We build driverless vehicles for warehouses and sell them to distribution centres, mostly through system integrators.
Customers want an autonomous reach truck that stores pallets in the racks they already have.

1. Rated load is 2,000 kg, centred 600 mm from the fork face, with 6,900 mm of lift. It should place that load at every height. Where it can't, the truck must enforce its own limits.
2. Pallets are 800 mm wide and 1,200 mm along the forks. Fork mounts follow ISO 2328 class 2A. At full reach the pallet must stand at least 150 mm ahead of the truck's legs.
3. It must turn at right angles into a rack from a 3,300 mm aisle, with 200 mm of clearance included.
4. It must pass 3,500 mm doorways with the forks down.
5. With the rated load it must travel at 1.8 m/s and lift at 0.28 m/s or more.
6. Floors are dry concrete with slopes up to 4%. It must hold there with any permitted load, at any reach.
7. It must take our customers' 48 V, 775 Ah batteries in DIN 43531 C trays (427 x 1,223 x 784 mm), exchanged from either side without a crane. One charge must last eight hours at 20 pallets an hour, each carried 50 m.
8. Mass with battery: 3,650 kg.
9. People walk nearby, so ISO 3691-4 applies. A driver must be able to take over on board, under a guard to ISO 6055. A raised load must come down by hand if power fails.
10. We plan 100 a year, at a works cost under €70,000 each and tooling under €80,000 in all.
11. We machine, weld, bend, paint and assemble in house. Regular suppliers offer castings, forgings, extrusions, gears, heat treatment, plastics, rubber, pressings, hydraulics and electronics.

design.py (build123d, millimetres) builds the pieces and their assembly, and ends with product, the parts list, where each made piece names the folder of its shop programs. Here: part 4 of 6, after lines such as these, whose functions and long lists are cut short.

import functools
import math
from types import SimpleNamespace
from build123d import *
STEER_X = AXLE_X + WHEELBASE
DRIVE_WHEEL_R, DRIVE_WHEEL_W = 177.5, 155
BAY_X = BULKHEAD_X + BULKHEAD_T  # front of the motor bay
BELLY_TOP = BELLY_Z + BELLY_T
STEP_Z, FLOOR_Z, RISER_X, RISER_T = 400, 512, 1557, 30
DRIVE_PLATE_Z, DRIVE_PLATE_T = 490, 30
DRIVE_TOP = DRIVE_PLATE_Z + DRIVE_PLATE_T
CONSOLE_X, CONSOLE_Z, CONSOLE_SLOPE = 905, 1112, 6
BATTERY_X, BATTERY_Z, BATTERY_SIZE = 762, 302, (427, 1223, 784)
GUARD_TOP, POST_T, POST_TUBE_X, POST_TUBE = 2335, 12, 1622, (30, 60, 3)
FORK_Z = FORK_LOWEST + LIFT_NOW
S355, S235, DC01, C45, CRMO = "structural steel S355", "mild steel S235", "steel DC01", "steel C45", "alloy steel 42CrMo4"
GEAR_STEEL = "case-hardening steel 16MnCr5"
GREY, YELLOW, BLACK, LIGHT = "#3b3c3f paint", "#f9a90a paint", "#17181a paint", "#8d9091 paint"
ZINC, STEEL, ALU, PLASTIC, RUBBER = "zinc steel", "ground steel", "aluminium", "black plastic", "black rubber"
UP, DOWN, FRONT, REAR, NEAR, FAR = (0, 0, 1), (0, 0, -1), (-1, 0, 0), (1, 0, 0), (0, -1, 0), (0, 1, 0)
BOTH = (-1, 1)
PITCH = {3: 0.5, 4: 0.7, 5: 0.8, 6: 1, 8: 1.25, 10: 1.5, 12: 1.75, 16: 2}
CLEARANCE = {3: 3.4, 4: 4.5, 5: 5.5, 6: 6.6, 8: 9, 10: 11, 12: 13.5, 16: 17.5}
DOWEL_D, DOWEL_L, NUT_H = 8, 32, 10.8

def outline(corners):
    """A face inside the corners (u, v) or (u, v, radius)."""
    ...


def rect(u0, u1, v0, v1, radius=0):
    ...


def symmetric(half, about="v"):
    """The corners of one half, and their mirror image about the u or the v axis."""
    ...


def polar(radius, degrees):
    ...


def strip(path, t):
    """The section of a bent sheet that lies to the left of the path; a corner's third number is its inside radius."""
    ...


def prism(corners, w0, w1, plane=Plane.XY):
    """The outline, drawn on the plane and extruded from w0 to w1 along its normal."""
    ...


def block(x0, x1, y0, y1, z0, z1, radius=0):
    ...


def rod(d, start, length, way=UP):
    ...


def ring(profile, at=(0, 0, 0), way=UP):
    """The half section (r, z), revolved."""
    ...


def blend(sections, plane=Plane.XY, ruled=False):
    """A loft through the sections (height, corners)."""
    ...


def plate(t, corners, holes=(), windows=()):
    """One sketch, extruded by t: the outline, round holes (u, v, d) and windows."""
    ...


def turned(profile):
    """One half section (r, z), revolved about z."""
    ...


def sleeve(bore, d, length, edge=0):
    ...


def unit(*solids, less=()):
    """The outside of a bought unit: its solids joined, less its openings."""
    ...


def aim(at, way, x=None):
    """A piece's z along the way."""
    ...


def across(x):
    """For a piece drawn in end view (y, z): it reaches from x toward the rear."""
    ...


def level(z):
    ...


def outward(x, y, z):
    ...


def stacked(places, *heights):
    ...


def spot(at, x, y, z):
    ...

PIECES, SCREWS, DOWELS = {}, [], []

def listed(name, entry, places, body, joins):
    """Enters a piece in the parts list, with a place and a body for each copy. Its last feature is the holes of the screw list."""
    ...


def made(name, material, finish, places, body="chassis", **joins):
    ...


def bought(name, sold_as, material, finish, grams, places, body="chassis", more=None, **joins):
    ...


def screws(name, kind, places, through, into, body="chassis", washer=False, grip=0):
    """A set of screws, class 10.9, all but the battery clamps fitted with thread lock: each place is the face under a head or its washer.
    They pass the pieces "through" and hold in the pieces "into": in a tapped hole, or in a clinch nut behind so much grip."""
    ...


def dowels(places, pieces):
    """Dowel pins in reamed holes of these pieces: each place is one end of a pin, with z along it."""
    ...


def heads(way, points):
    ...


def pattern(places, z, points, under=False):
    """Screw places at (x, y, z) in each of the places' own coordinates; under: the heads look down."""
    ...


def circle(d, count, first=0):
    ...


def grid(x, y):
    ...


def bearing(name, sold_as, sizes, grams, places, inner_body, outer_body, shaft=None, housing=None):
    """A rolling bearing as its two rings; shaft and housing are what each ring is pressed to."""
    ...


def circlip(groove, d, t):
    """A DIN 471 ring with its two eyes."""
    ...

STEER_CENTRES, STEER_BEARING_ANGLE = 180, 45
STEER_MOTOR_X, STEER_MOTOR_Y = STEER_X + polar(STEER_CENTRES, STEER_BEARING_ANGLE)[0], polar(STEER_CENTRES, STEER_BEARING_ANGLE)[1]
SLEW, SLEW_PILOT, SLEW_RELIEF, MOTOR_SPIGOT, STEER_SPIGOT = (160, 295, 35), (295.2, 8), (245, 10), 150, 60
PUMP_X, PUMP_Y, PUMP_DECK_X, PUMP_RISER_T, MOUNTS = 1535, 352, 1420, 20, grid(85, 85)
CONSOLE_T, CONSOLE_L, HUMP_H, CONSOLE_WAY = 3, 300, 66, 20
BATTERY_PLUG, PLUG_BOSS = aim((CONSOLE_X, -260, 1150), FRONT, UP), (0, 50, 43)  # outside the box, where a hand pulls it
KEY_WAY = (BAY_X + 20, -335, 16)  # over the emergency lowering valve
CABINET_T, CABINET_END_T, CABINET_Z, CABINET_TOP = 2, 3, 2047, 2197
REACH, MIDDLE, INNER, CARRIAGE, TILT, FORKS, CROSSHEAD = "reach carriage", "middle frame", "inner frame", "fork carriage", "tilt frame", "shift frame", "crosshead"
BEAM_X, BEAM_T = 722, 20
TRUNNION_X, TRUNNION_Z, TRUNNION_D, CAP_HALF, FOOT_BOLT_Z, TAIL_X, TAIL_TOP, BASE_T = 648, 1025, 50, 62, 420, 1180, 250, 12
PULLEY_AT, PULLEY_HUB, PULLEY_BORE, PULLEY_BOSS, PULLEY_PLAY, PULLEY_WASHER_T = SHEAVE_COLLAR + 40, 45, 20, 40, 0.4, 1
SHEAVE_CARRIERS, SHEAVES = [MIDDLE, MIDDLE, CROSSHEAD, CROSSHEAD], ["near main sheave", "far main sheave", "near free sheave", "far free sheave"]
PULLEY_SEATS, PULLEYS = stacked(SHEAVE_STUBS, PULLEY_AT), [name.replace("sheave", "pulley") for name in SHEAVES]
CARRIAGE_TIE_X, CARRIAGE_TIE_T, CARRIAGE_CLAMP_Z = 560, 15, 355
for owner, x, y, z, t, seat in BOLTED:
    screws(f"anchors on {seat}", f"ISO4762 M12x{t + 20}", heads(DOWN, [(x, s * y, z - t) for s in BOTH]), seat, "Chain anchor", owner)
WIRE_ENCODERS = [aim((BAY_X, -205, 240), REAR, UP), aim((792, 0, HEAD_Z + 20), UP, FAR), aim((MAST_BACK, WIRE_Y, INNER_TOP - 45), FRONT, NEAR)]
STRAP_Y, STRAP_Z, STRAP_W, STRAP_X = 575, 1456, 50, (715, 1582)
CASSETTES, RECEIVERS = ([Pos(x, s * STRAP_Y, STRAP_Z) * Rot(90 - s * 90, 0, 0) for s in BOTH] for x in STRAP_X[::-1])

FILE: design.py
for at, owner, seat in zip(WIRE_ENCODERS, ("chassis", REACH, INNER), ("Bulkhead", "Head shelf", "Inner tie")):
    screws(f"encoder on {seat}", "ISO7380 M6x16", pattern(at, 4, [(-35, 0), (35, 0)]), "Wire encoder", seat, owner)
screws("strap cassettes", "ISO4762 M3x8", [at * aim((POST_TUBE_X - STRAP_X[1] - 4, -2, s * 70), FRONT) for at in CASSETTES for s in BOTH], "Strap cassette", "Post tube")
screws("strap receivers", "ISO7380 M8x40", outward(686, STRAP_Y + 12, STRAP_Z), "Strap receiver", "Strap arm", REACH)


# ---------------------------------------------------------------- drive unit: spur stage, bevel stage and wheel under a slewing ring (inside
STEERED, WHEEL, BEVEL, ROTOR, STEER_ROTOR = "drive unit", "drive wheel", "bevel shaft", "drive rotor", "steering pinion"
SPUR_MODULE, SPUR_TEETH, BEVEL_RATIO, STEER_MODULE, STEER_TEETH, GEAR_W, BACKLASH = 2, (23, 91), 5, 3, (24, 96), 24, 0.12
SPUR_CENTRES, PINION_BORE, SPUR_BORE = SPUR_MODULE * sum(SPUR_TEETH) / 2, 20, 25
CASE_Z, CASE_FLOOR, LID_Z, LID_T, SPUR_Z, STEER_GEAR_Z = 359, 16, 418, 12, 382, 435
CASE_RADII, POCKET_RADII, CASE_HOLE = (126, 104), (103, 95), 48
EAR_R, EARS = 12, [(x, y - SPUR_CENTRES) for x, y in (polar(105, 270 + a) for a in (-85, -40, 40, 85))]  # for the lid's screws round the spur wheel
SLEW_Z = DRIVE_PLATE_Z + SLEW_PILOT[1] - SLEW[2]
STEER_AXIS, BEVEL_AXIS, STEER_MOTOR = Pos(STEER_X, 0, 0), Pos(STEER_X, -SPUR_CENTRES, 0), Pos(STEER_MOTOR_X, STEER_MOTOR_Y, 0)
HUB = aim((STEER_X, 0, DRIVE_WHEEL_R), FAR, FRONT)  # z along the drive axle, y up
DRUM_R, DRUM_Z, CROWN_ROOM, NECK_HALF, NOSE_END, CASE_DRAFT = 103, (-145, -70), (93, -82), 80, 2, 1.5
NECK_TOP, NECK_SEAT, BEVEL_COVER_T, CLAMP_HOLES = CASE_Z - DRIVE_WHEEL_R, 100, 8, circle(160, 3, 30)  # the holes hold the case on the mill, and are plugged
NECK_FOOT, NECK_FLARE = 20, 7  # the neck's flanks widen by this angle and run out into the drum, so that the wheel's load meets no notch
WHEEL_BEARING_BORE = 50  # bore
WHEEL_BEARING_OD = 90  # outside diameter
WHEEL_BEARING_T = 21.75  # width in all, back to back
WHEEL_BEARING_B = 20  # width of the inner ring
WHEEL_BEARING_CW = 17  # width of the outer ring
WHEEL_BEARING_RI = 1.5  # inner ring: corner radius at the back, smallest
WHEEL_BEARING_RO = 1.5  # outer ring: corner radius at the back, smallest
WHEEL_BEARING_ROLLER = 9.4  # roller diameter, middle
WHEEL_BEARING_N = 20  # rollers
WHEEL_BEARING_ANGLE = 15.996  # outer raceway from the axis
WHEEL_BEARING_LEAN = 14.12  # roller axis from the shaft's axis
WHEEL_BEARING_APEX = -127.99  # height where the cones meet
WHEEL_BEARING_S = 143.474  # from there to the roller's middle
PINION_BEARING_BORE = 25  # bore
PINION_BEARING_OD = 52  # outside diameter
PINION_BEARING_T = 22  # width in all, back to back
PINION_BEARING_B = 22  # width of the inner ring
PINION_BEARING_CW = 18  # width of the outer ring
PINION_BEARING_RI = 1  # inner ring: corner radius at the back, smallest
PINION_BEARING_RO = 1  # outer ring: corner radius at the back, smallest
PINION_BEARING_ROLLER = 6.4  # roller diameter, middle
PINION_BEARING_N = 16  # rollers
PINION_BEARING_ANGLE = 13.2  # outer raceway from the axis
PINION_BEARING_LEAN = 11.3  # roller axis from the shaft's axis
PINION_BEARING_APEX = -85.5  # height where the cones meet
PINION_BEARING_S = 97.7  # from there to the roller's middle
WHEEL_BEARING_Z, CONE_STANDOUT = (-83.75, -31.75), PINION_BEARING_T - PINION_BEARING_CW
MESH_SHIM, CUP_NIP = 1, 0.03  # the cup spacer is faced so that the spur case nips the pinion's cups
CUP_BACKS = (DRIVE_WHEEL_R + NECK_SEAT + PINION_BEARING_T, CASE_Z + CUP_NIP - PINION_BEARING_CW)
WHEEL_BEARINGS = [HUB * level(WHEEL_BEARING_Z[0] + WHEEL_BEARING_T) * Rot(180, 0, 0), HUB * level(WHEEL_BEARING_Z[1])]
PINION_BEARINGS = [BEVEL_AXIS * level(CUP_BACKS[0]) * Rot(180, 0, 0), BEVEL_AXIS * level(CUP_BACKS[1])]
MOTOR_TOP, STEER_TOP, BRAKE_H, SEAT_GRIP, CUP_SEAT, PINION_CUP_SEAT = 780, 790, 66, 0.02, WHEEL_BEARING_OD - 0.05, PINION_BEARING_OD - 0.03
# Each gear lies with a tooth, or a gap, toward its mate; a spline points along its own x.
ROTOR_AT, BEVEL_AT = STEER_AXIS * Rot(0, 0, 90), BEVEL_AXIS * Rot(0, 0, 90)
STEER_PINION_AT = STEER_MOTOR * Rot(0, 0, STEER_BEARING_ANGLE + 180 / STEER_TEETH[0])
KEYS = {30: (8, 7, 4, 28)}  # DIN 6885 by shaft: width, height, depth in the shaft, length
SPLINES = {20: (16, 4), 25: (21, 5)}  # ISO 14, six splines, by outside diameter: core, width


def teeth(module, count):
    """An involute gear's face, 20 degrees, with a tooth on +x."""
    pitch = module * count / 2
    base, tip, root = pitch * math.cos(math.radians(20)), pitch + module, pitch - 1.25 * module

    def half(r):
        a = math.acos(min(1, base / r))
        return math.degrees((math.pi * module / 2 - BACKLASH) / (2 * pitch) + math.tan(math.radians(20)) - math.radians(20) - math.tan(a) + a)

    start, edges = max(base, root), []
    for k in range(count):
        at, following = 360 * k / count, 360 * (k + 1) / count
        for s in BOTH:
            edges.append(Edge.make_three_point_arc(*(polar(r, at + s * half(r)) for r in (start, (start + tip) / 2, tip))))
            if root < start:
                edges.append(Edge.make_line(*(polar(r, at + s * half(start)) for r in (root, start))))
        edges.append(Edge.make_line(polar(tip, at - half(tip)), polar(tip, at + half(tip))))
        edges.append(Edge.make_line(polar(root, at + half(start)), polar(root, following - half(start))))
    return Face(Wire(edges))


def keyway_top(d):
    return d / 2 + KEYS[d][1] - KEYS[d][2] + 0.3


def key(d, z):
    """A round-ended key as it lies on +x of a shaft, with its middle at z."""
    w, h, deep, length = KEYS[d]
    return prism(rect(-w / 2, w / 2, z - length / 2, z + length / 2, w / 2), d / 2 - deep, d / 2 - deep + h, Plane.YZ)


def keyed_bore(d, z0, z1):
    return [rod(d, (0, 0, z0), z1 - z0), block(0, keyway_top(d), -KEYS[d][0] / 2, KEYS[d][0] / 2, z0, z1)]


def spline_star(d):
    """The corners of a broach for six splines."""
    half, tip = SPLINES[d][1] / 2, d / 2 + 0.2
    return [spot(Rot(0, 0, 60 * k), x, y, 0)[:2] for k in range(6) for x, y in ((tip, -half), (tip, half), polar(2 * half, 30))]


def splined_bore(d, z0, z1):
    return [rod(SPLINES[d][0], (0, 0, z0), z1 - z0), prism(spline_star(d), z0, z1)]


def spline_flutes(d, z0, z1):
    """What is cut from a shaft to leave its splines."""
    return unit(rod(d + 0.2, (0, 0, z0), z1 - z0), less=splined_bore(d, z0, z1)).solids()


def spur_gear(module, count, bore):
    with BuildPart() as part:
        with BuildSketch():
            add(teeth(module, count))
        extrude(amount=GEAR_W, dir=UP)
        add(bore, mode=Mode.SUBTRACT)
    return part.part


def pear(radii):
    """The outline round two circles, one on the steering axis and one on the bevel shaft."""
    a, b = radii
    lean = math.degrees(math.asin((a - b) / SPUR_CENTRES))
    big, small = [polar(a, t) for t in (-lean, 90, 180 + lean)], [(x, y - SPUR_CENTRES) for x, y in (polar(b, t) for t in (180 + lean, 270, -lean))]
    return Face(Wire([Edge.make_three_point_arc(*big), Edge.make_line(big[2], small[0]), Edge.make_three_point_arc(*small), Edge.make_line(small[2], big[0])]))


def bevel_casting(stock=0):
    """The bevel case as cast, parted at the cover's face; stock lies on the faces that are machined."""
    lean, z0 = math.tan(math.radians(CASE_DRAFT)), DRUM_Z[0] - stock

    def neck(z):
        less = (z - DRUM_Z[0]) * lean
        top = NECK_TOP + (stock + 2 - less if stock else 0)
        return z, symmetric([(NECK_HALF - less + (NECK_TOP - y) * math.tan(math.radians(NECK_FLARE)), y) for y in (NECK_FOOT, top)])

    drum = [(0, z0), (DRUM_R + stock * lean, z0), (DRUM_R - (DRUM_Z[1] - DRUM_Z[0]) * lean, DRUM_Z[1], 6), (58, DRUM_Z[1], 8),
            (58 - (NOSE_END + stock - DRUM_Z[1]) * lean, NOSE_END + stock), (0, NOSE_END + stock)]
    return unit(ring(drum), blend([neck(z0), neck(CROWN_ROOM[1] - 1)], ruled=True))


@made("Bevel case", "ductile iron", BLACK, HUB, STEERED)
def make_bevel_case():
    seat, (inner, outer) = CUP_SEAT / 2, WHEEL_BEARING_Z
    with BuildPart() as part:
        add(bevel_casting())
        add(ring([(0, DRUM_Z[0]), (CROWN_ROOM[0], DRUM_Z[0]), CROWN_ROOM, (seat, CROWN_ROOM[1]), (seat, inner + WHEEL_BEARING_T), (seat - 5, inner + WHEEL_BEARING_T),
                  (seat - 5, outer), (seat, outer), (seat, NOSE_END), (0, NOSE_END)]), mode=Mode.SUBTRACT)
        add(rod(PINION_CUP_SEAT, (0, NECK_SEAT + CONE_STANDOUT, -SPUR_CENTRES), NECK_TOP, FAR), mode=Mode.SUBTRACT)
        add(rod(CASE_HOLE, (0, 70, -SPUR_CENTRES), NECK_TOP, FAR), mode=Mode.SUBTRACT)
    return part.part


@made("Bevel cover", S355, BLACK, HUB * level(DRUM_Z[0] - BEVEL_COVER_T), STEERED)
def make_bevel_cover():
    with BuildPart() as part:
        with BuildSketch():
            Circle(DRUM_R + 3)
        extrude(amount=BEVEL_COVER_T)
    return part.part


def spur_casting(stock=0):
    """The spur case as cast, parted at its underside; stock lies on its rim."""
    def drafted(radii, z, sense):
        lean = sense * math.tan(math.radians(CASE_DRAFT))
        return Solid.make_loft([Pos(0, 0, h) * pear([r + (h - z) * lean for r in radii]).outer_wire() for h in (z, LID_Z - CASE_Z + stock)], True)

    room = drafted(POCKET_RADII, CASE_FLOOR, 1)
    top = LID_Z - CASE_Z + stock
    ears = [ring([(0, 0), (EAR_R, 0), (EAR_R - top * math.tan(math.radians(CASE_DRAFT)), top), (0, top)], (x, y, 0)) for x, y in EARS]
    return unit(drafted(CASE_RADII, 0, -1), *ears, less=[room.fillet(5, room.edges().group_by(Axis.Z)[0])])


LID_DOWELS, LID_DOWEL_Z = [polar(114, a) for a in (16, 164)], LID_Z - 10
NECK_DOWELS, NECK_DOWEL_Z = [(s * 51, -SPUR_CENTRES) for s in BOTH], CASE_Z - 17
DOWEL_SLOT_L, DOWEL_SLOT_W, DOWEL_SLOT_DEPTH, DOWEL_PASS_D = 9, 8.05, 13, 8.3  # for ISO 2338 8 m6 pins


@made("Spur case", "ductile iron", BLACK, STEER_AXIS * level(CASE_Z), STEERED)
def make_spur_case():
    with BuildPart() as part:
        add(spur_casting())
        with Locations((0, -SPUR_CENTRES)):
            Hole(CASE_HOLE / 2)
        for at, z, depth in ((LID_DOWELS[1], LID_Z - CASE_Z, DOWEL_SLOT_DEPTH), (NECK_DOWELS[1], CASE_FLOOR, CASE_FLOOR)):
            with BuildSketch(Plane.XY.offset(z)):
                with Locations(at):
                    SlotOverall(DOWEL_SLOT_L, DOWEL_SLOT_W)
            extrude(amount=-depth, mode=Mode.SUBTRACT)
    return part.part


BREATHER, BREATHER_D = (0, -SPUR_CENTRES - 70), 10
# Two dowels run from the steering gear through the lid into the spur case, and two from there into the bevel case: they set the spur pair's centres.
# The first of each pair locates. The second only clocks: it lies in a slot of the spur case that points at the first, and passes the lid with play.
dowels(pattern(STEER_AXIS, LID_DOWEL_Z, LID_DOWELS[:1]), "Steering gear, Case lid, Spur case")
dowels(pattern(STEER_AXIS, LID_DOWEL_Z, LID_DOWELS[1:]), "Steering gear")
dowels(pattern(STEER_AXIS, NECK_DOWEL_Z, NECK_DOWELS[:1]), "Spur case, Bevel case")
dowels(pattern(STEER_AXIS, NECK_DOWEL_Z, NECK_DOWELS[1:]), "Bevel case")


@listed("Dowel", {"bought": f"ISO2338 {DOWEL_D}x{DOWEL_L}"}, [pin.at for pin in DOWELS], STEERED, {"press": "Steering gear, Bevel case"})
def make_dowel():
    r = DOWEL_D / 2
    return turned([(0, 0), (r - 0.4, 0), (r, 1.2), (r, DOWEL_L - 1.2), (r - 0.4, DOWEL_L), (0, DOWEL_L)])


@bought("Breather plug", "filler plug with sintered breather, M10", "brass", "brass", 12, pattern(STEER_AXIS, LID_Z + LID_T, [BREATHER]), STEERED,
        {"threads": [{"male": True, "d": BREATHER_D, "pitch": PITCH[BREATHER_D], "from": [0, 0, 0], "to": [0, 0, -10]}]})
def make_breather_plug():
    return unit(rod(BREATHER_D, (0, 0, -10), 17), prism(circle(16, 6), 0, 5))


@made("Case lid", S355, BLACK, STEER_AXIS * level(LID_Z), STEERED)
def make_case_lid():
    with BuildPart() as part:
        with BuildSketch():
            add(pear(CASE_RADII))
            with Locations(*EARS):
                Circle(EAR_R)
            with Locations(BREATHER):
                Circle(BREATHER_D / 2, mode=Mode.SUBTRACT)
            with Locations(LID_DOWELS[1]):
                Circle(DOWEL_PASS_D / 2, mode=Mode.SUBTRACT)
            Circle(40, mode=Mode.SUBTRACT)
        extrude(amount=LID_T, dir=UP)
    return part.part


def steering_gear_blank(allowance=0):
    """The gear's half section; its spigot centres it in the slewing ring and is ground after hardening."""
    low, tip, top = STEER_GEAR_Z - LID_Z - LID_T, STEER_MODULE * (STEER_TEETH[1] / 2 + 1), SLEW_Z - LID_Z - LID_T
    pilot = SLEW[0] / 2 - 0.02
    return [(45, 0), (125, 0), (125, low), (tip, low), (tip, low + GEAR_W), (102, low + GEAR_W), (102, top), (pilot + allowance, top), (pilot + allowance, top + 5 - allowance), (pilot - 1, top + 6), (40, top + 6), (40, 10), (45, 10)]


@made("Steering gear", C45, "blackened steel", STEER_AXIS * level(LID_Z + LID_T), STEERED)
def make_steering_gear():
    with BuildPart() as part:
        with BuildSketch():
            add(teeth(STEER_MODULE, STEER_TEETH[1]))
        extrude(amount=50, dir=UP)
        add(ring([(r + (r > 140), z) for r, z in steering_gear_blank()]), mode=Mode.INTERSECT)
    return part.part


@made("Steering pinion", CRMO, "blackened steel", STEER_PINION_AT * level(STEER_GEAR_Z), STEER_ROTOR)
def make_steering_pinion():
    return spur_gear(STEER_MODULE, STEER_TEETH[0], splined_bore(PINION_BORE, 0, GEAR_W))


@made("Motor pinion", GEAR_STEEL, "oiled steel", ROTOR_AT * level(SPUR_Z), ROTOR)
def make_motor_pinion():
    return spur_gear(SPUR_MODULE, SPUR_TEETH[0], splined_bore(PINION_BORE, 0, GEAR_W))


@made("Spur wheel", GEAR_STEEL, "oiled steel", BEVEL_AT * level(SPUR_Z), BEVEL)
def make_spur_wheel():
    return spur_gear(SPUR_MODULE, SPUR_TEETH[1], splined_bore(SPUR_BORE, 0, GEAR_W))


BEVEL_SET, CROWN_BORE, CROWN_FLATS = "spiral bevel reducer set 5:1, lapped pair", 45, 40


def crown_hexagon(play=0):
    """Six flats carry the wheel's torque."""
    return circle((CROWN_FLATS - play) / math.cos(math.pi / 6), 6)


@bought("Bevel pinion", BEVEL_SET, "case-hardening steel", STEEL, 700, BEVEL_AT, BEVEL)
def make_bevel_pinion():
    z, top, r, seat = DRIVE_WHEEL_R, SPUR_Z + GEAR_W - MESH_SHIM, SPUR_BORE / 2, (PINION_BEARING_BORE + SEAT_GRIP) / 2
    shoulder = z + NECK_SEAT - MESH_SHIM
    return unit(ring([(0, z + 62), (12.2, z + 62), (17.8, z + 90), (16, z + 90), (16, shoulder), (seat, shoulder), (seat, CASE_Z + 3), (r, CASE_Z + 4), (r, top), (0, top)]),
                less=spline_flutes(SPUR_BORE, SPUR_Z - 2, top))


@bought("Crown wheel", BEVEL_SET, "case-hardening steel", STEEL, 3100, HUB, WHEEL)
def make_crown_wheel():
    back, apex = WHEEL_BEARING_Z[0], -SPUR_CENTRES
    spigot, face = WHEEL_BEARING_BORE / 2 - 0.1, back - MESH_SHIM
    section = [(0, back), (spigot, back), (spigot, face), (90, face), (90, apex + 90 / BEVEL_RATIO), (62, apex + 62 / BEVEL_RATIO), (58, -97), (36, -97), (36, apex), (0, apex)]
    return unit(ring(section), less=[prism(crown_hexagon(), apex, back)])


# A pack of shims behind each gear sets its mounting distance, and so backlash and contact pattern, in steps of 0.05.
@bought("Pinion shim", "shim rings DIN 988 25 x 35, 0.6 to 1.4 in all, chosen to the pinion's marked distance", "steel", STEEL, 4, BEVEL_AXIS * level(DRIVE_WHEEL_R + NECK_SEAT - MESH_SHIM), BEVEL)
def make_pinion_shim():
    return sleeve(PINION_BEARING_BORE + 0.1, 35, MESH_SHIM)


@bought("Crown shim", "shim rings DIN 988 50 x 62, 0.6 to 1.4 in all, chosen for 0.10 to 0.15 of backlash", "steel", STEEL, 8, HUB * level(WHEEL_BEARING_Z[0] - MESH_SHIM), WHEEL)
def make_crown_shim():
    return sleeve(WHEEL_BEARING_BORE + 0.1, 62, MESH_SHIM)


def wheel_shaft_section():
    seat, shoulder, end = (WHEEL_BEARING_BORE + SEAT_GRIP) / 2, WHEEL_BEARING_Z[1] + WHEEL_BEARING_T, MESH_SHIM - SPUR_CENTRES
    r = CROWN_BORE / 2 - 0.01
    return [(0, end), (r - 1, end), (r, end + 1), (r, WHEEL_BEARING_Z[0] + 1), (seat - 1, WHEEL_BEARING_Z[0] + 1), (seat, WHEEL_BEARING_Z[0] + 2), (seat, shoulder),
            (34, shoulder), (35, shoulder + 1), (35, 5), (74, 5), (74, 20), (39.95, 20), (39.95, 32), (39, 33), (0, 33)]


@made("Wheel shaft", CRMO, "oiled steel", HUB, WHEEL)
def make_wheel_shaft():
    with BuildPart() as part:
        add(turned(wheel_shaft_section()))
        with BuildSketch(Plane.XY.offset(WHEEL_BEARING_Z[0] + 1)):
            Circle(CROWN_BORE)
            add(outline(crown_hexagon(0.04)), mode=Mode.SUBTRACT)
        extrude(amount=-CROWN_BORE, mode=Mode.SUBTRACT)
    return part.part


@made("Crown washer", S355, "oiled steel", HUB * level(-SPUR_CENTRES - 6), WHEEL)
def make_crown_washer():
    return sleeve(CLEARANCE[16], 64, 6)


@made("Spur washer", S355, "oiled steel", BEVEL_AXIS * level(SPUR_Z + GEAR_W), BEVEL)
def make_spur_washer():
    return sleeve(CLEARANCE[8], 36, 4)


@made("Cup spacer", S355, "oiled steel", BEVEL_AXIS * level(CUP_BACKS[0]), STEERED)
def make_cup_spacer():
    return sleeve(39, PINION_BEARING_OD - 0.2, CUP_BACKS[1] - CUP_BACKS[0], 0.5)


# The end screws clamp each pair of cones solid on a spacer, which is faced on assembly to give the preload.
@made("Pinion cone spacer", C45, "oiled steel", BEVEL_AXIS * level(CUP_BACKS[0]), BEVEL)
def make_pinion_cone_spacer():
    return sleeve(PINION_BEARING_BORE + 0.2, 30, CUP_BACKS[1] - CUP_BACKS[0], 0.3)


CONE_STEP = WHEEL_BEARING_T - WHEEL_BEARING_B


@made("Wheel cone spacer", C45, "oiled steel", HUB * level(WHEEL_BEARING_Z[0] + WHEEL_BEARING_B), WHEEL)
def make_wheel_cone_spacer():
    return sleeve(WHEEL_BEARING_BORE + 0.2, 60, WHEEL_BEARING_Z[1] + CONE_STEP - WHEEL_BEARING_Z[0] - WHEEL_BEARING_B, 0.5)


@made("Gear spacer", S355, "oiled steel", BEVEL_AXIS * level(CUP_BACKS[1] + PINION_BEARING_T), BEVEL)
def make_gear_spacer():
    return sleeve(25.2, 32, SPUR_Z - CUP_BACKS[1] - PINION_BEARING_T, 0.5)


@bought("Wheel bearing outer ring", "taper roller bearing 30210, 50 x 90 x 21.75", "bearing steel 100Cr6", STEEL, 178, WHEEL_BEARINGS, STEERED, press="Bevel case")
def make_wheel_bearing_outer_ring():
    slope = math.tan(math.radians(WHEEL_BEARING_ANGLE))
    with BuildPart() as ring:
        Cylinder(WHEEL_BEARING_OD / 2, WHEEL_BEARING_CW, align=(Align.CENTER, Align.CENTER, Align.MIN))
        fillet(ring.edges().filter_by(GeomType.CIRCLE).sort_by(Axis.Z)[0], WHEEL_BEARING_RO)
        Cone(0.04 - WHEEL_BEARING_APEX * slope, 0.04 + (WHEEL_BEARING_CW - WHEEL_BEARING_APEX) * slope, WHEEL_BEARING_CW, align=(Align.CENTER, Align.CENTER, Align.MIN), mode=Mode.SUBTRACT)
    return ring.part


@bought("Wheel bearing inner ring", "taper roller bearing 30210, 50 x 90 x 21.75", "bearing steel 100Cr6", STEEL, 362, WHEEL_BEARINGS, WHEEL, press="Wheel shaft")
def make_wheel_bearing_inner_ring():
    half = math.radians(WHEEL_BEARING_ANGLE - WHEEL_BEARING_LEAN)  # the roller's own taper
    slope = math.tan(math.radians(WHEEL_BEARING_LEAN) - half)
    long = 0.68 * WHEEL_BEARING_B
    low, high = WHEEL_BEARING_T - 0.87 * WHEEL_BEARING_B, WHEEL_BEARING_T - 0.19 * WHEEL_BEARING_B  # the raceway lies between two ribs
    r_low, r_high = (low - WHEEL_BEARING_APEX) * slope + 0.05, (high - WHEEL_BEARING_APEX) * slope + 0.05
    cage = (WHEEL_BEARING_BORE + WHEEL_BEARING_OD) / 4 + 0.2 * WHEEL_BEARING_ROLLER
    flare = 0.41 * WHEEL_BEARING_B * math.tan(math.radians(WHEEL_BEARING_LEAN))
    with BuildPart() as ring:
        with Locations((0, 0, (low + high) / 2)):
            Cone(cage - flare, cage + flare, 0.82 * WHEEL_BEARING_B)
            Cone(cage - flare - 0.12 * WHEEL_BEARING_ROLLER, cage + flare - 0.12 * WHEEL_BEARING_ROLLER, 0.82 * WHEEL_BEARING_B, mode=Mode.SUBTRACT)
        with Locations(*[Rot(0, 0, 360 * k / WHEEL_BEARING_N) * Pos(0, 0, WHEEL_BEARING_APEX) * Rot(0, WHEEL_BEARING_LEAN, 0) * Pos(0, 0, WHEEL_BEARING_S) for k in range(WHEEL_BEARING_N)]):
            Cone((WHEEL_BEARING_S - long / 2) * math.tan(half), (WHEEL_BEARING_S + long / 2) * math.tan(half), long)
        with BuildSketch(Plane.XZ):
            Polygon((WHEEL_BEARING_BORE / 2, WHEEL_BEARING_T - WHEEL_BEARING_B), (r_low + 0.12 * WHEEL_BEARING_ROLLER, WHEEL_BEARING_T - WHEEL_BEARING_B), (r_low + 0.12 * WHEEL_BEARING_ROLLER, low), (r_low, low), (r_high, high),
                    (r_high + 0.35 * WHEEL_BEARING_ROLLER, high), (r_high + 0.35 * WHEEL_BEARING_ROLLER, WHEEL_BEARING_T), (WHEEL_BEARING_BORE / 2, WHEEL_BEARING_T), align=None)
        revolve(axis=Axis.Z)
        fillet(ring.edges().filter_by(GeomType.CIRCLE).group_by(Axis.Z)[-1].sort_by(SortBy.RADIUS)[0], WHEEL_BEARING_RI)
    return ring.part


@bought("Pinion bearing outer ring", "taper roller bearing 33205, 25 x 52 x 22", "bearing steel 100Cr6", STEEL, 78, PINION_BEARINGS, STEERED, press="Bevel case")
def make_pinion_bearing_outer_ring():
    slope = math.tan(math.radians(PINION_BEARING_ANGLE))
    with BuildPart() as ring:
        Cylinder(PINION_BEARING_OD / 2, PINION_BEARING_CW, align=(Align.CENTER, Align.CENTER, Align.MIN))
        fillet(ring.edges().filter_by(GeomType.CIRCLE).sort_by(Axis.Z)[0], PINION_BEARING_RO)
        Cone(0.04 - PINION_BEARING_APEX * slope, 0.04 + (PINION_BEARING_CW - PINION_BEARING_APEX) * slope, PINION_BEARING_CW, align=(Align.CENTER, Align.CENTER, Align.MIN), mode=Mode.SUBTRACT)
    return ring.part


@bought("Pinion bearing inner ring", "taper roller bearing 33205, 25 x 52 x 22", "bearing steel 100Cr6", STEEL, 142, PINION_BEARINGS, BEVEL, press="Bevel pinion")
def make_pinion_bearing_inner_ring():
    half = math.radians(PINION_BEARING_ANGLE - PINION_BEARING_LEAN)  # the roller's own taper
    slope = math.tan(math.radians(PINION_BEARING_LEAN) - half)
    long = 0.68 * PINION_BEARING_B
    low, high = PINION_BEARING_T - 0.87 * PINION_BEARING_B, PINION_BEARING_T - 0.19 * PINION_BEARING_B  # the raceway lies between two ribs
    r_low, r_high = (low - PINION_BEARING_APEX) * slope + 0.05, (high - PINION_BEARING_APEX) * slope + 0.05
    cage = (PINION_BEARING_BORE + PINION_BEARING_OD) / 4 + 0.2 * PINION_BEARING_ROLLER
    flare = 0.41 * PINION_BEARING_B * math.tan(math.radians(PINION_BEARING_LEAN))
    with BuildPart() as ring:
        with Locations((0, 0, (low + high) / 2)):
            Cone(cage - flare, cage + flare, 0.82 * PINION_BEARING_B)
            Cone(cage - flare - 0.12 * PINION_BEARING_ROLLER, cage + flare - 0.12 * PINION_BEARING_ROLLER, 0.82 * PINION_BEARING_B, mode=Mode.SUBTRACT)
        with Locations(*[Rot(0, 0, 360 * k / PINION_BEARING_N) * Pos(0, 0, PINION_BEARING_APEX) * Rot(0, PINION_BEARING_LEAN, 0) * Pos(0, 0, PINION_BEARING_S) for k in range(PINION_BEARING_N)]):
            Cone((PINION_BEARING_S - long / 2) * math.tan(half), (PINION_BEARING_S + long / 2) * math.tan(half), long)
        with BuildSketch(Plane.XZ):
            Polygon((PINION_BEARING_BORE / 2, PINION_BEARING_T - PINION_BEARING_B), (r_low + 0.12 * PINION_BEARING_ROLLER, PINION_BEARING_T - PINION_BEARING_B), (r_low + 0.12 * PINION_BEARING_ROLLER, low), (r_low, low), (r_high, high),
                    (r_high + 0.35 * PINION_BEARING_ROLLER, high), (r_high + 0.35 * PINION_BEARING_ROLLER, PINION_BEARING_T), (PINION_BEARING_BORE / 2, PINION_BEARING_T), align=None)
        revolve(axis=Axis.Z)
        fillet(ring.edges().filter_by(GeomType.CIRCLE).group_by(Axis.Z)[-1].sort_by(SortBy.RADIUS)[0], PINION_BEARING_RI)
    return ring.part


bearing("Slewing", "sealed crossed roller slewing bearing, both rings tapped, static 173 kN", SLEW, 11400, [STEER_AXIS * level(SLEW_Z)], STEERED, "chassis")


@bought("Shaft seal", "rotary shaft seal 70 x 90 x 10, type A, nbr", "rubber NBR", RUBBER, 35, [HUB * level(NOSE_END - 10), STEER_AXIS * level(LID_Z + LID_T)], STEERED, press="Bevel case, Steering gear")
def make_shaft_seal():
    return turned([(35, 2), (38, 2), (38, 7), (42, 7), (42, 0), (45, 0), (45, 10), (36, 10), (35, 4)])


@bought("Key 8", "parallel key DIN 6885 A 8 x 7 x 28", "steel", STEEL, 12, ROTOR_AT * level(MOTOR_TOP + 3), ROTOR)
def make_key_8():
    return unit(key(30, GEAR_W / 2))


@bought("Circlip 20", "shaft circlip DIN 471 20 x 1.2", "spring steel", "blackened steel", 1.3,
        [ROTOR_AT * level(SPUR_Z - 1.25), STEER_PINION_AT * level(STEER_GEAR_Z - 1.25), *stacked(PULLEY_SEATS, PULLEY_HUB + PULLEY_PLAY + PULLEY_WASHER_T + 0.05)],
        [ROTOR, STEER_ROTOR, *SHEAVE_CARRIERS], {"flexible": True})
def make_circlip_20():
    return circlip(19, 25, 1.2)


DRIVE_WHEEL = "drive wheel 355 x 155, polyurethane on steel"


@bought("Drive rim", DRIVE_WHEEL, "steel", BLACK, 17000, HUB, WHEEL)
def make_drive_rim():
    w = DRIVE_WHEEL_W / 2
    return turned([(40, 20), (132, 20, 8), (135, -w), (145, -w), (145, w), (135, w), (132, 35, 8), (40, 35)])


@bought("Drive tyre", DRIVE_WHEEL, "polyurethane", "#c98a52 plastic", 6000, HUB, WHEEL)
def make_drive_tyre():
    w = DRIVE_WHEEL_W / 2
    return turned([(145, -w), (DRIVE_WHEEL_R, 4 - w, 8), (DRIVE_WHEEL_R, w - 4, 8), (145, w)])


def pinion_end(z):
    """The half section of a 20 mm shaft end with its circlip groove, for a pinion that starts at z."""
    return [(0, z - 4), (9.5, z - 4), (10, z - 3.5), (10, z - 1.3), (9.5, z - 1.3), (9.5, z), (10, z), (10, z + GEAR_W)]


def end_shield(r, z0, z1, bore, ribs):
    """A motor's ribbed upper end shield."""
    slots = [Rot(0, 0, 360 * (k + 0.5) / ribs) * block(r - 7, r + 1, -5, 5, z0 + 12, z1 - 8) for k in range(ribs)]
    return unit(ring([(bore / 2, z1 - 30), (r - 14, z1 - 30), (r - 14, z0), (r, z0), (r, z1, 4), (bore / 2, z1)]), less=slots)


DRIVE_MOTOR = "AC traction motor 48 V 7.2 kW, 32 N m rated, 70 N m peak, with splined shaft, speed sensor and temperature sensor"
STEER_UNIT = "steering motor 48 V 0.7 kW with 64:1 gear head, 130 N m rated, 195 N m peak, splined shaft and two-channel sensor"
BRAKE_UNIT = "spring-applied brake 60 N m, 24 V, bore 30, 165 x 66"


@bought("Drive stator", DRIVE_MOTOR, "steel", BLACK, 30000, STEER_AXIS)
def make_drive_stator():
    z, spigot = DRIVE_TOP, MOTOR_SPIGOT / 2 - 0.03
    frame = ring([(15.03, 424), (34, 424), (35, 426), (35, z - 15), (spigot, z - 15), (spigot, z), (120, z), (120, z + 14), (92, z + 14), (92, MOTOR_TOP - 60),
                  (55.5, MOTOR_TOP - 60), (55.5, z + 25), (15.03, z + 25)])
    return unit(frame, block(-125, -85, -45, 45, 640, 700, 5), *(rod(7, (x, y, z + 14), MOTOR_TOP - 74 - z) for x, y in circle(188, 4, 20)))

@bought("Drive end shield", DRIVE_MOTOR, "aluminium", ALU, 2400, STEER_AXIS)
def make_drive_end_shield():
    return end_shield(98, MOTOR_TOP - 60, MOTOR_TOP, 30.06, 24)


@bought("Drive rotor", DRIVE_MOTOR, "steel", STEEL, 14000, ROTOR_AT, ROTOR)
def make_drive_rotor():
    low, high, top = DRIVE_TOP + 25.1, MOTOR_TOP - 30.1, MOTOR_TOP + BRAKE_H
    section = [*pinion_end(SPUR_Z), (15, SPUR_Z + GEAR_W), (15, low), (22, low), (22, low + 12), (55, low + 12), (55, high - 35), (22, high - 35), (22, high), (15, high),
               (15, MOTOR_TOP + 34), (6, MOTOR_TOP + 34), (6, top + 16), (0, top + 16)]
    return unit(ring(section), less=[*spline_flutes(PINION_BORE, SPUR_Z - 4, SPUR_Z + GEAR_W), key(30, MOTOR_TOP + 3 + GEAR_W / 2)])


@bought("Brake body", BRAKE_UNIT, "steel", ZINC, 5200, STEER_AXIS * level(MOTOR_TOP))
def make_brake_body():
    return turned([(64, 0), (82.5, 0), (82.5, 20), (79, 20), (79, 22), (82.5, 22), (82.5, BRAKE_H, 2), (26, BRAKE_H), (26, 11.4), (64, 11.4)])


@bought("Brake disc", BRAKE_UNIT, "steel hub, aluminium disc with linings", BLACK, 580, ROTOR_AT * level(MOTOR_TOP), ROTOR)
def make_brake_disc():
    return unit(ring([(0, 0.2), (62, 0.2), (62, 11.2), (24, 11.2), (24, 30), (0, 30)]), less=keyed_bore(30, 0, 30))


@bought("Drive encoder", "bearingless safety encoder, two channels, 24 V 1 W", "aluminium", PLASTIC, 180, STEER_AXIS * level(MOTOR_TOP + BRAKE_H))
def make_drive_encoder():
    return turned([(6.5, 0), (46, 0), (46, 4), (29, 4), (29, 24, 3), (0, 24), (0, 18), (6.5, 18)])


@bought("Steering stator", STEER_UNIT, "steel", BLACK, 8800, STEER_MOTOR * Rot(0, 0, STEER_BEARING_ANGLE))
def make_steering_stator():
    z, spigot = DRIVE_TOP, STEER_SPIGOT / 2 - 0.03
    frame = ring([(0, z - 18), (spigot, z - 18), (spigot, z), (41, z), (41, z + 90), (45, z + 90), (45, z + 120), (43, z + 120), (43, STEER_TOP - 45), (0, STEER_TOP - 45)])
    return unit(frame, block(-53, 53, -46, 46, z, z + 10, 10), less=[rod(25.06, (0, 0, z - 18), 40), rod(62, (0, 0, z + 20), 40)])


@bought("Steering end shield", STEER_UNIT, "aluminium", ALU, 600, STEER_MOTOR)
def make_steering_end_shield():
    return end_shield(45, STEER_TOP - 45, STEER_TOP, 12, 12)


@bought("Steering output", STEER_UNIT, "steel", STEEL, 1200, STEER_PINION_AT, STEER_ROTOR)
def make_steering_output():
    z = DRIVE_TOP + 20.1
    return unit(ring([*pinion_end(STEER_GEAR_Z), (12.5, STEER_GEAR_Z + GEAR_W), (12.5, z), (30, z), (30, z + 39.8), (0, z + 39.8)]), less=spline_flutes(PINION_BORE, STEER_GEAR_Z - 4, STEER_GEAR_Z + GEAR_W))


@bought("Steering encoder", "absolute multiturn safety encoder, CANopen Safety, 24 V 1 W", "aluminium", PLASTIC, 200, STEER_MOTOR * level(STEER_TOP))
def make_steering_encoder():
    return turned([(0, 0), (40, 0), (40, 4), (26, 4), (26, 36, 3), (0, 36)])


SPUR_CASE_SCREWS = [*(polar(114.5, a) for a in (30, 62, 118, 150)), (114, 5), (-114, 5), (110, -40), (-110, -40)]
# The cases' joints and plugs are sealed with anaerobic sealant; the oil stands at the spur wheel's middle.
screws("bevel cover", "ISO7380 M5x16", pattern(HUB, DRUM_Z[0] - BEVEL_COVER_T, circle(195, 10), True), "Bevel cover", "Bevel case", STEERED)
screws("case plugs", "ISO4762 M8x8", pattern(HUB, DRUM_Z[1], CLAMP_HOLES), "", "Bevel case", STEERED)
screws("drain plug", "ISO4762 M8x8", pattern(HUB, DRUM_Z[0] - BEVEL_COVER_T, [(0, -86)], True), "", "Bevel cover", STEERED)
screws("lid ears", "ISO10642 M8x25", pattern(STEER_AXIS, LID_Z + LID_T, EARS), "Case lid", "Spur case", STEERED)
screws("spur case", "ISO10642 M12x35", pattern(BEVEL_AXIS, CASE_Z + CASE_FLOOR, grid(36, 17) + grid(65, 17)), "Spur case", "Bevel case", STEERED)
screws("case lid", "ISO4762 M8x70", pattern(STEER_AXIS, CASE_Z, SPUR_CASE_SCREWS, True), "Spur case", "Case lid", STEERED)
screws("steering gear", "ISO4762 M10x70", pattern(STEER_AXIS, LID_Z, circle(184, 8, 22.5), True), "Case lid, Steering gear", "Slewing inner ring", STEERED)
screws("slewing ring", "ISO4762 M10x50", pattern(STEER_AXIS, DRIVE_TOP, [polar(135, STEER_BEARING_ANGLE + 36 * k) for k in range(1, 10)]), "Drive plate", "Slewing outer ring")
screws("crown wheel", "ISO4017 M16x25", pattern(HUB, -SPUR_CENTRES - 6, [(0, 0)], True), "Crown washer", "Wheel shaft", WHEEL)
screws("spur wheel", "ISO4017 M8x20", pattern(BEVEL_AXIS, SPUR_Z + GEAR_W + 4, [(0, 0)]), "Spur washer", "Bevel pinion", BEVEL)
screws("drive wheel", "ISO4017 M12x30", pattern(HUB, 35, circle(120, 7)), "Drive rim", "Wheel shaft", WHEEL)
screws("drive motor", "ISO4762 M10x30", pattern(STEER_AXIS, DRIVE_TOP + 14, circle(216, 4, 45)), "Drive stator", "Drive plate")
screws("brake", "ISO4762 M8x80", pattern(STEER_AXIS, MOTOR_TOP + BRAKE_H, circle(145, 3, 90)), "Brake body", "Drive end shield")
screws("drive encoder", "ISO7380 M4x12", pattern(STEER_AXIS, MOTOR_TOP + BRAKE_H + 4, circle(76, 3)), "Drive encoder", "Brake body")
screws("steering motor", "ISO4762 M8x25", pattern(STEER_MOTOR * Rot(0, 0, STEER_BEARING_ANGLE), DRIVE_TOP + 10, grid(42, 34)), "Steering stator", "Drive plate")
screws("steering encoder", "ISO7380 M4x12", pattern(STEER_MOTOR, STEER_TOP + 4, circle(66, 3)), "Steering encoder", "Steering end shield")

# ---------------------------------------------------------------- hydraulic supply, oil ISO VG 32
MOUNT_H, PUMP_PLATE_T, PUMP_PILOT = 30, 10, 50  # pump and motor centre in one bore
SUCTION_Z, TAIL_D, TAIL_L, BOSS_H, STRAINER_THREAD = 190, 25, 35, 14, {"d": 33.25, "pitch": 2.309}  # thread: ISO 7 R 1, sealed
PUMP = Pos(PUMP_X, PUMP_Y, STEP_Z + MOUNT_H)
TANK_X, TANK_Y, TANK_TOP, TANK_WALL, TANK_R, TANK_STRAP_Z = (BAY_X, 1385), (240, 440, 570), 600, 5, 22, 520
FILTER, FILLER, TANK_NECK = Pos(1336, 292, TANK_TOP), Pos(1336, 388, TANK_TOP), 40
BARB = [(TANK_NECK / 2 + r, z) for r, z in ((0, -TANK_WALL - 5), (0.5, -TANK_WALL - 0.3), (0, -TANK_WALL - 0.3), (0, 0))]
SUCTION = aim((TANK_X[1], PUMP_Y, SUCTION_Z), REAR)
VALVE_BLOCK, HORN, MANIFOLD = Pos(1370, -480, BELLY_TOP), aim((RISER_X, -480, 450), FRONT), aim((TAIL_X - BEAM_T, -191, 150), FRONT, NEAR)
STAGE_COILS, COIL_END, MANIFOLD_T = [(-20, 40), (20, 40)], 120, 65
PUMP_MOTOR = "AC pump motor 48 V 14 kW, S3 15%, with encoder and splined shaft"


@bought("Rubber mount", "rubber buffer mount 40 x 30 M8, two tapped holes", "rubber NR on steel", RUBBER, 90, pattern(PUMP, -MOUNT_H, MOUNTS),
        more={"threads": [{"male": False, "d": 8, "pitch": 1.25, "from": [0, 0, a], "to": [0, 0, b]} for a, b in ((0, 11), (MOUNT_H, MOUNT_H - 11))]})
def make_rubber_mount():
    return turned([(4, 0), (20, 0), (20, MOUNT_H), (4, MOUNT_H), (4, MOUNT_H - 11), (0, MOUNT_H - 11), (0, 11), (4, 11)])


@made("Pump plate", S355, BLACK, PUMP)
def make_pump_plate():
    return plate(PUMP_PLATE_T, rect(-108, 108, -108, 108, 23), holes=[(0, 0, PUMP_PILOT)])


@bought("Pump motor", PUMP_MOTOR, "steel", BLACK, 52000, PUMP * level(PUMP_PLATE_T))
def make_pump_motor():
    pilot = PUMP_PILOT / 2 - 0.01
    frame = ring([(0, -4), (pilot, -4), (pilot, 0), (100, 0), (100, 45), (94, 45), (94, 280), (0, 280)])
    return unit(frame, block(-125, -85, -45, 45, 200, 260, 5), *(rod(7, (x, y, 45), 235) for x, y in circle(192, 4, 40)), less=[rod(20, (0, 0, -4), 34)])


@bought("Pump end shield", PUMP_MOTOR, "aluminium", ALU, 2500, PUMP * level(PUMP_PLATE_T))
def make_pump_end_shield():
    return end_shield(100, 280, 345, 20, 24)


@bought("Gear pump", "gear pump 19 cm3, 230 bar, splined shaft, with a suction elbow for 25 mm hose", "aluminium", ALU, 4200, PUMP)
def make_gear_pump():
    body = [block(-45, 45, -68, 68, -14, 0, 25), block(-42, 42, -42, 42, -140, -14, 14), rod(PUMP_PILOT - 0.02, (0, 0, 0), 5), rod(19.9, (0, 0, 0), 36)]
    z = SUCTION_Z - STEP_Z - MOUNT_H
    return unit(*body, block(-64, 0, -22, 22, -115, -70, 6), block(0, 40, -20, 20, z - 20, -140, 8), rod(TAIL_D, (0, 0, z), TAIL_L, FRONT))


def tank_form(inset):
    """The tank's outside, or with an inset its room."""
    (a, b, c), low, top = TANK_Y, BELLY_TOP + inset, TANK_TOP - inset
    corners = [(a + inset, low, 30 - inset), (c - inset, low, 30 - inset), (c - inset, 385 - inset, 30 - inset), (b - inset, 385 - inset, 14 + inset), (b - inset, top, 30 - inset), (a + inset, top, 30 - inset)]
    with BuildPart() as part:
        add(prism(corners, TANK_X[0] + inset, TANK_X[1] - inset, Plane.YZ))
        fillet(part.edges().group_by(Axis.X)[0] + part.edges().group_by(Axis.X)[-1], TANK_R - inset)
    return part.part


@made("Oil tank", "HDPE", "#d9d6c8 plastic", Location())
def make_oil_tank():
    with BuildPart() as part:
        add(tank_form(0))
        add(tank_form(TANK_WALL), mode=Mode.SUBTRACT)
        for at in (FILTER, FILLER, SUCTION):
            add(at * rod(TANK_NECK, (0, 0, -8), 10), mode=Mode.SUBTRACT)
    return part.part


@made("Tank strap", S235, ZINC, level(TANK_STRAP_Z - 15))
def make_tank_strap():
    (a, b, _), (x0, x1) = TANK_Y, TANK_X
    return plate(30, strip([(x0, b + 32), (x0, b, 2), (x1, b, TANK_R), (x1, a, TANK_R), (x0, a, 2), (x0, a - 32)], 2))


@bought("Return filter", "tank-top return filter, 10 micron, push-in seal", "aluminium", ALU, 700, FILTER, snap="Oil tank")
def make_return_filter():
    return unit(ring([(0, -180), (TANK_NECK / 2, -180, 3), *BARB, (38, 0), (38, 8), (32, 8), (32, 45), (38, 45), (38, 54), (22, 66, 10), (0, 66)]), rod(26, (0, 0, 26), 46, NEAR))


@bought("Filler cap", "filler breather with dipstick, push-in", "PA6", "red plastic", 70, FILLER, snap="Oil tank")
def make_filler_cap():
    return turned([(0, -25), (TANK_NECK / 2, -25, 2), *BARB, (24, 0), (24, 6), (17, 6), (17, 30), (28, 30), (28, 46, 4), (0, 46)])


@bought("Tank boss", "spin-weld boss for polyethylene tanks, Rp 1", "HDPE", "#d9d6c8 plastic", 25, SUCTION,
        more={"threads": [{"male": False, **STRAINER_THREAD, "from": [0, 0, BOSS_H], "to": [0, 0, -TANK_WALL]}]}, weld="Oil tank")
def make_tank_boss():
    r = STRAINER_THREAD["d"] / 2
    return turned([(r, -TANK_WALL), (TANK_NECK / 2, -TANK_WALL), (TANK_NECK / 2, 0), (32, 0), (32, 4), (24, 4), (24, BOSS_H), (r, BOSS_H)])


@bought("Suction strainer", "screw-in suction strainer R 1 with a tail for 25 mm hose", "PA6", PLASTIC, 120, SUCTION * level(BOSS_H),
        more={"threads": [{"male": True, **STRAINER_THREAD, "from": [0, 0, 0], "to": [0, 0, -BOSS_H - TANK_WALL]}]})
def make_suction_strainer():
    r, low, end = STRAINER_THREAD["d"] / 2, -BOSS_H - TANK_WALL, 10 + TAIL_L
    return unit(ring([(0, -120), (15, -120, 2), (15, low), (r, low), (r, 0), (TAIL_D / 2, 0), (TAIL_D / 2, end), (0, end)]), prism(circle(47, 6), 0, 10), less=[rod(21, (0, 0, -120), 120 + end)])


@bought("Valve block", "valve block: lift, lowering, lock, reach and auxiliary solenoids 24 V 1.2 A, relief 210 and 180 bar, pressure sensor", "steel", ZINC, 12000, VALVE_BLOCK)
def make_valve_block():
    return unit(block(-100, 100, -50, 50, 0, 85, 3), *(ring([(0, 0), (18, 0), (18, 52), (8, 52), (8, 64), (0, 64)], (x, 0, 85)) for x in range(-80, 81, 40)))


@bought("Horn", "disc horn 24 V 3 A", "steel", ZINC, 300, HORN)
def make_horn():
    return turned([(0, 0), (18, 0), (22, 20), (45, 24), (45, 36), (32, 36), (30, 42), (0, 42)])


# The controller opens one stage valve at a time: the free ram's until the carriage is at the top of the inner frame, then the side rams'; lowering, the other way round.
@bought("Mast manifold", "hose manifold, 250 bar: lift inlet to two poppet valves 40 l/min, shut both ways without current, 24 V 0.8 A; two through ports; "
        "emergency lowering port, fed from both ram ports by check valves and a 1 mm orifice", "steel", ZINC, 5100, MANIFOLD, REACH)
def make_mast_manifold():
    return unit(block(-41, 41, 0, 112, 0, MANIFOLD_T, 3), *(rod(32, (x, y, 0), COIL_END) for x, y in STAGE_COILS))


# Emergency lowering: a hexagon key through the floor opens a line from the rams to the tank, past all the solenoids. The rated load sinks at 0.06 m/s.
HAND_VALVE, HAND_SPINDLE, HAND_VALVE_LIFT, HAND_VALVE_PITCH = Pos(*KEY_WAY[:2], FLOOR_Z - 70), "lowering spindle", 2, 1
HAND_UNIT = "needle valve for emergency lowering, 350 bar, leak-free, captive spindle with hexagon socket"


@bought("Lowering valve", HAND_UNIT, "steel", ZINC, 380, HAND_VALVE, more={"threads": [{"male": False, "d": 8, "pitch": HAND_VALVE_PITCH, "from": [0, 0, 50], "to": [0, 0, 36]}]})
def make_lowering_valve():
    return unit(block(BAY_X - KEY_WAY[0], 12, -25, 25, 0, 38, 2), prism(circle(22, 6), 38, 50), less=[rod(8, (0, 0, 28), 22), rod(12.1, (0, 0, 28), 3 + HAND_VALVE_LIFT), *(rod(10, (4, s * 17, 28), 8, REAR) for s in BOTH)])


@bought("Lowering spindle", HAND_UNIT, "steel", "#b3201a paint", 25, HAND_VALVE, HAND_SPINDLE, {"threads": [{"male": True, "d": 8, "pitch": HAND_VALVE_PITCH, "from": [0, 0, 52], "to": [0, 0, 32]}]})
def make_lowering_spindle():
    return unit(rod(12, (0, 0, 28), 3), rod(8, (0, 0, 28), 30), rod(13, (0, 0, 58), 10), less=[prism(circle(7, 6), 62, 68)])


screws("lowering valve", "ISO4762 M5x35", [HAND_VALVE * aim((4, s * 17, 28), REAR) for s in BOTH], "Lowering valve", "Bulkhead")
screws("manifold", "ISO4762 M8x80", pattern(MANIFOLD, MANIFOLD_T, [(-26, 12), (26, 12)]), "Mast manifold", "Reach tail", REACH)
screws("pump mounts", "ISO4017 M8x16", pattern(PUMP, -MOUNT_H - 8, MOUNTS, True), "Pump deck", "")
screws("pump plate", "ISO4017 M8x20", pattern(PUMP, PUMP_PLATE_T, MOUNTS), "Pump plate", "")
screws("pump motor", "ISO4017 M10x30", pattern(PUMP, 0, circle(164, 4, 45), True), "Pump plate", "Pump motor")
screws("pump", "ISO4762 M10x50", pattern(PUMP, -14, [(0, -54), (0, 54)], True), "Gear pump, Pump plate", "Pump motor")
screws("tank strap", "ISO7380 M8x12", heads(REAR, [(BAY_X + 2, y, TANK_STRAP_Z) for y in (TANK_Y[0] - 20, TANK_Y[1] + 20)]), "Tank strap", "Bulkhead")
screws("valve block", "ISO4762 M8x100", pattern(VALVE_BLOCK, 85, grid(85, 36)), "Valve block", "Belly plate")
screws("horn", "ISO7380 M8x40", pattern(HORN, -RISER_T, [(0, 0)], True), "Riser", "Horn")

# ---------------------------------------------------------------- battery: 24 cells in a DIN 43531 C tray
BATTERY, BATTERY_UNIT = Pos(BATTERY_X + BATTERY_SIZE[0] / 2, 0, BATTERY_Z), "traction battery 48 V 775 Ah, lead-acid with central watering, DIN 43531 C"
CELL_PITCH, CELL_H, TRAY_WALL = (103, 200), 690, 6
POLE_Y = (CELL_PITCH[1] - CELL_PITCH[0]) / 2
CELL_X, CELL_Y = [(k - 1.5) * CELL_PITCH[0] for k in range(4)], [(k - 2.5) * CELL_PITCH[1] for k in range(6)]
POLE_TOP = TRAY_WALL + CELL_H + 10
# In series: along each row of six, and across to the next row at alternate ends.
LINKS = [*(BATTERY * Pos(x, y + CELL_PITCH[1] / 2, POLE_TOP) * Rot(0, 0, 90) for x in CELL_X for y in CELL_Y[:-1]),
         *(BATTERY * Pos(x + CELL_PITCH[0] / 2, s * (CELL_Y[-1] + POLE_Y), POLE_TOP) for x, s in zip(CELL_X, (1, -1, 1)))]


@bought("Battery tray", BATTERY_UNIT, "steel", "#1c232a paint", 110000, BATTERY)
def make_battery_tray():
    a, b, h = BATTERY_SIZE[0] / 2, BATTERY_SIZE[1] / 2, BATTERY_SIZE[2]
    room = [block(TRAY_WALL - a, a - TRAY_WALL, 10 - b, b - 10, TRAY_WALL, h), block(-a, a, 10 - b, b - 10, h - 45, h)]
    eyes = [ring(symmetric([(0, -b), (20, -b), (15, 5 - b)], "u"), (s * 99, 0, h - 27), FAR) for s in BOTH]
    return unit(prism(symmetric([(a, 0), (a, h - 24), (a - 24, h)]), -b, b, Plane.XZ), less=room + eyes)


@bought("Battery cell", BATTERY_UNIT, "lead and acid in PP", "#5a5658 plastic", 42000, pattern(BATTERY, TRAY_WALL, [(x, y) for x in CELL_X for y in CELL_Y]))
def make_battery_cell():
    return unit(block(-50.5, 50.5, -99, 99, 0, CELL_H), block(-18, 18, -18, 18, CELL_H, CELL_H + 16, 8), *(rod(24, (0, s * POLE_Y, CELL_H), 10) for s in BOTH))


@bought("Cell link", BATTERY_UNIT, "copper, insulated", PLASTIC, 160, LINKS)
def make_cell_link():
    half = CELL_PITCH[0] / 2
    return unit(*(rod(34, (s * half, 0, 0), 20) for s in BOTH), block(-half, half, -8, 8, 3, 17))


# ---------------------------------------------------------------- power and control electronics
COOLER_T, COOLER_Z = 10, 732
INVERTERS = [aim((BAY_X + COOLER_T, y, COOLER_Z), REAR) for y in (-25, 335, 155)]
BOX_FLOOR, CABINET_FLOOR = CONSOLE_Z + CONSOLE_T, CABINET_Z + CABINET_T
CONTACTOR, FUSE_ROW, TRUCK_CONTROLLER = (Pos(x, y, BOX_FLOOR) for x, y in ((1040, -110), (1040, 90), (1020, 350)))
COMPUTER, SAFETY_PLC, CONVERTER, RADIO, LAMP_BOARD, FUSE_BLOCK = (Pos(x, y, CABINET_FLOOR) for x, y in ((1230, -260), (1230, 20), (1230, 260), (1400, 280), (1400, 40), (1230, 420)))
MODULES = [aim((BAY_X, -480, 400), REAR), aim((TAIL_X - BEAM_T, -50, 214), FRONT, NEAR), aim((CARRIAGE_TIE_X, 0, FORK_Z + 560), FRONT, NEAR), Pos(1010, 500, BOX_FLOOR)]
IN_BAY, ON_TAIL, ON_CARRIAGE, IN_CONSOLE = MODULES
MODULE_BODIES, SOCKETS, SOCKET_TOP = ["chassis", REACH, CARRIAGE, "chassis"], [(25 * k - 62.5, y) for y in (14, -14) for k in range(6)], 40
POWER = (len(SOCKETS), len(SOCKETS) + 1)
SOCKETS += [(s * 81, 14) for s in BOTH]
BOARD_SIZE, BOARD_HOLES, BOARD_T, STANDOFF_H = (80, 100), grid(35, 45), 1.6, 12


@made("Cooling plate", "aluminium 6061-T6", ALU, level(COOLER_Z) * across(BAY_X))
def make_cooling_plate():
    return plate(COOLER_T, rect(-135, 445, -80, 80, 6))


def inverter(half, high):
    """A motor inverter: base plate, case, five power studs and the signal socket."""
    studs = [rod(14, (half * k / 3, -45, high), 14) for k in range(-2, 3)]
    return unit(block(-half, half, -78, 78, 0, 8, 5), block(3 - half, half - 3, -60, 60, 8, high, 8), block(-26, 26, 22, 48, high, high + 14, 4), *studs, less=[block(-23, 23, 25, 45, high + 2, high + 14)])


@bought("Power inverter", "AC motor inverter 48 V 450 A, CAN, two-channel safe torque off, with a 24 V fan output", "aluminium", PLASTIC, 4100, INVERTERS[:2])
def make_power_inverter():
    return inverter(105, 64)


@bought("Steering inverter", "steering controller 48 V 50 A, two processors, CAN, two-channel safe torque off", "aluminium", PLASTIC, 1300, INVERTERS[2])
def make_steering_inverter():
    return inverter(62, 48)


@bought("Battery plug", "battery connector DIN 43589, 320 A, plug and socket with pull handle", "PA6", PLASTIC, 900, BATTERY_PLUG)
def make_battery_plug():
    return unit(block(-42, 42, -80, 80, 0, 46, 6), block(-45, 45, -4, 4, 0, 49), block(-35, 35, -60, -48, 46, 78), rod(PLUG_BOSS[2], (*PLUG_BOSS[:2], 0), 8, DOWN),
                less=[block(-25, 25, -60, -48, 46, 68)])


@bought("Main contactor", "main contactor 48 V 400 A, coil 24 V 0.5 A, with mirror contact", "PA6", "#70747a plastic", 1100, CONTACTOR)
def make_main_contactor():
    return unit(block(-35, 35, -42, 42, 0, 62, 6), *(rod(12, (0, s * 24, 62), 16) for s in BOTH))


@bought("Fuse row", "fuse carrier: 355 A pump, 250 A traction, 50 A steering, eight blade fuses on separate 48 V and 24 V bars, service socket", "PA6", PLASTIC, 600, FUSE_ROW)
def make_fuse_row():
    blades = [block(15, 40, y, y + 10, 25, 45) for y in range(-85, 40, 17)]
    return unit(block(-50, 50, -100, 100, 0, 25, 5), *blades, *(block(-42, -5, y, y + 24, 25, 40, 3) for y in (-70, -12, 46)), block(15, 40, 58, 92, 25, 42, 4))


@bought("Truck controller", "vehicle controller with valve outputs, CAN, 24 V", "aluminium", ALU, 900, TRUCK_CONTROLLER)
def make_truck_controller():
    return unit(block(-75, 75, -95, 95, 0, 40, 8), *(block(75, 95, y, y + 60, 8, 34, 3) for y in (-70, 10)))


def finned(a, b, high):
    """A case with cooling fins on top."""
    return unit(block(-a, a, -b, b, 0, high, 4), less=[block(x, x + 7, -b, b, high - 12, high) for x in range(8 - a, a - 12, 13)])


@bought("Navigation computer", "vehicle navigation computer, CAN and Ethernet, 24 V 20 W", "aluminium", ALU, 1800, COMPUTER)
def make_navigation_computer():
    return finned(80, 115, 62)


@bought("Safety controller", "modular safety controller with I/O and speed monitor, two channels, 24 V 8 W", "PA6", "#f2c500 plastic", 900, SAFETY_PLC)
def make_safety_controller():
    return unit(block(-55, 55, -92, 92, 0, 70), *(block(-38, 38, y, y + 21, 70, 100) for y in range(-91, 90, 23)))


@bought("Converter", "isolated DC converter 48 V to 24 V, 20 A", "aluminium", ALU, 1500, CONVERTER)
def make_converter():
    return finned(60, 100, 55)


@bought("Fuse block", "24 V distribution block with six blade fuses and a return bar", "PA6", PLASTIC, 120, FUSE_BLOCK)
def make_fuse_block():
    return unit(block(-50, 50, -25, 25, 0, 22, 4), *(block(x - 3, x + 3, -10, 10, 22, 34) for x in range(-35, 36, 14)))


@bought("Radio", "WLAN client, 24 V 5 W", "aluminium", "#3f5a6b paint", 400, RADIO)
def make_radio():
    return unit(block(-45, 45, -60, 60, 0, 38, 5), rod(9, (-14, 60, 20), 12, FAR))
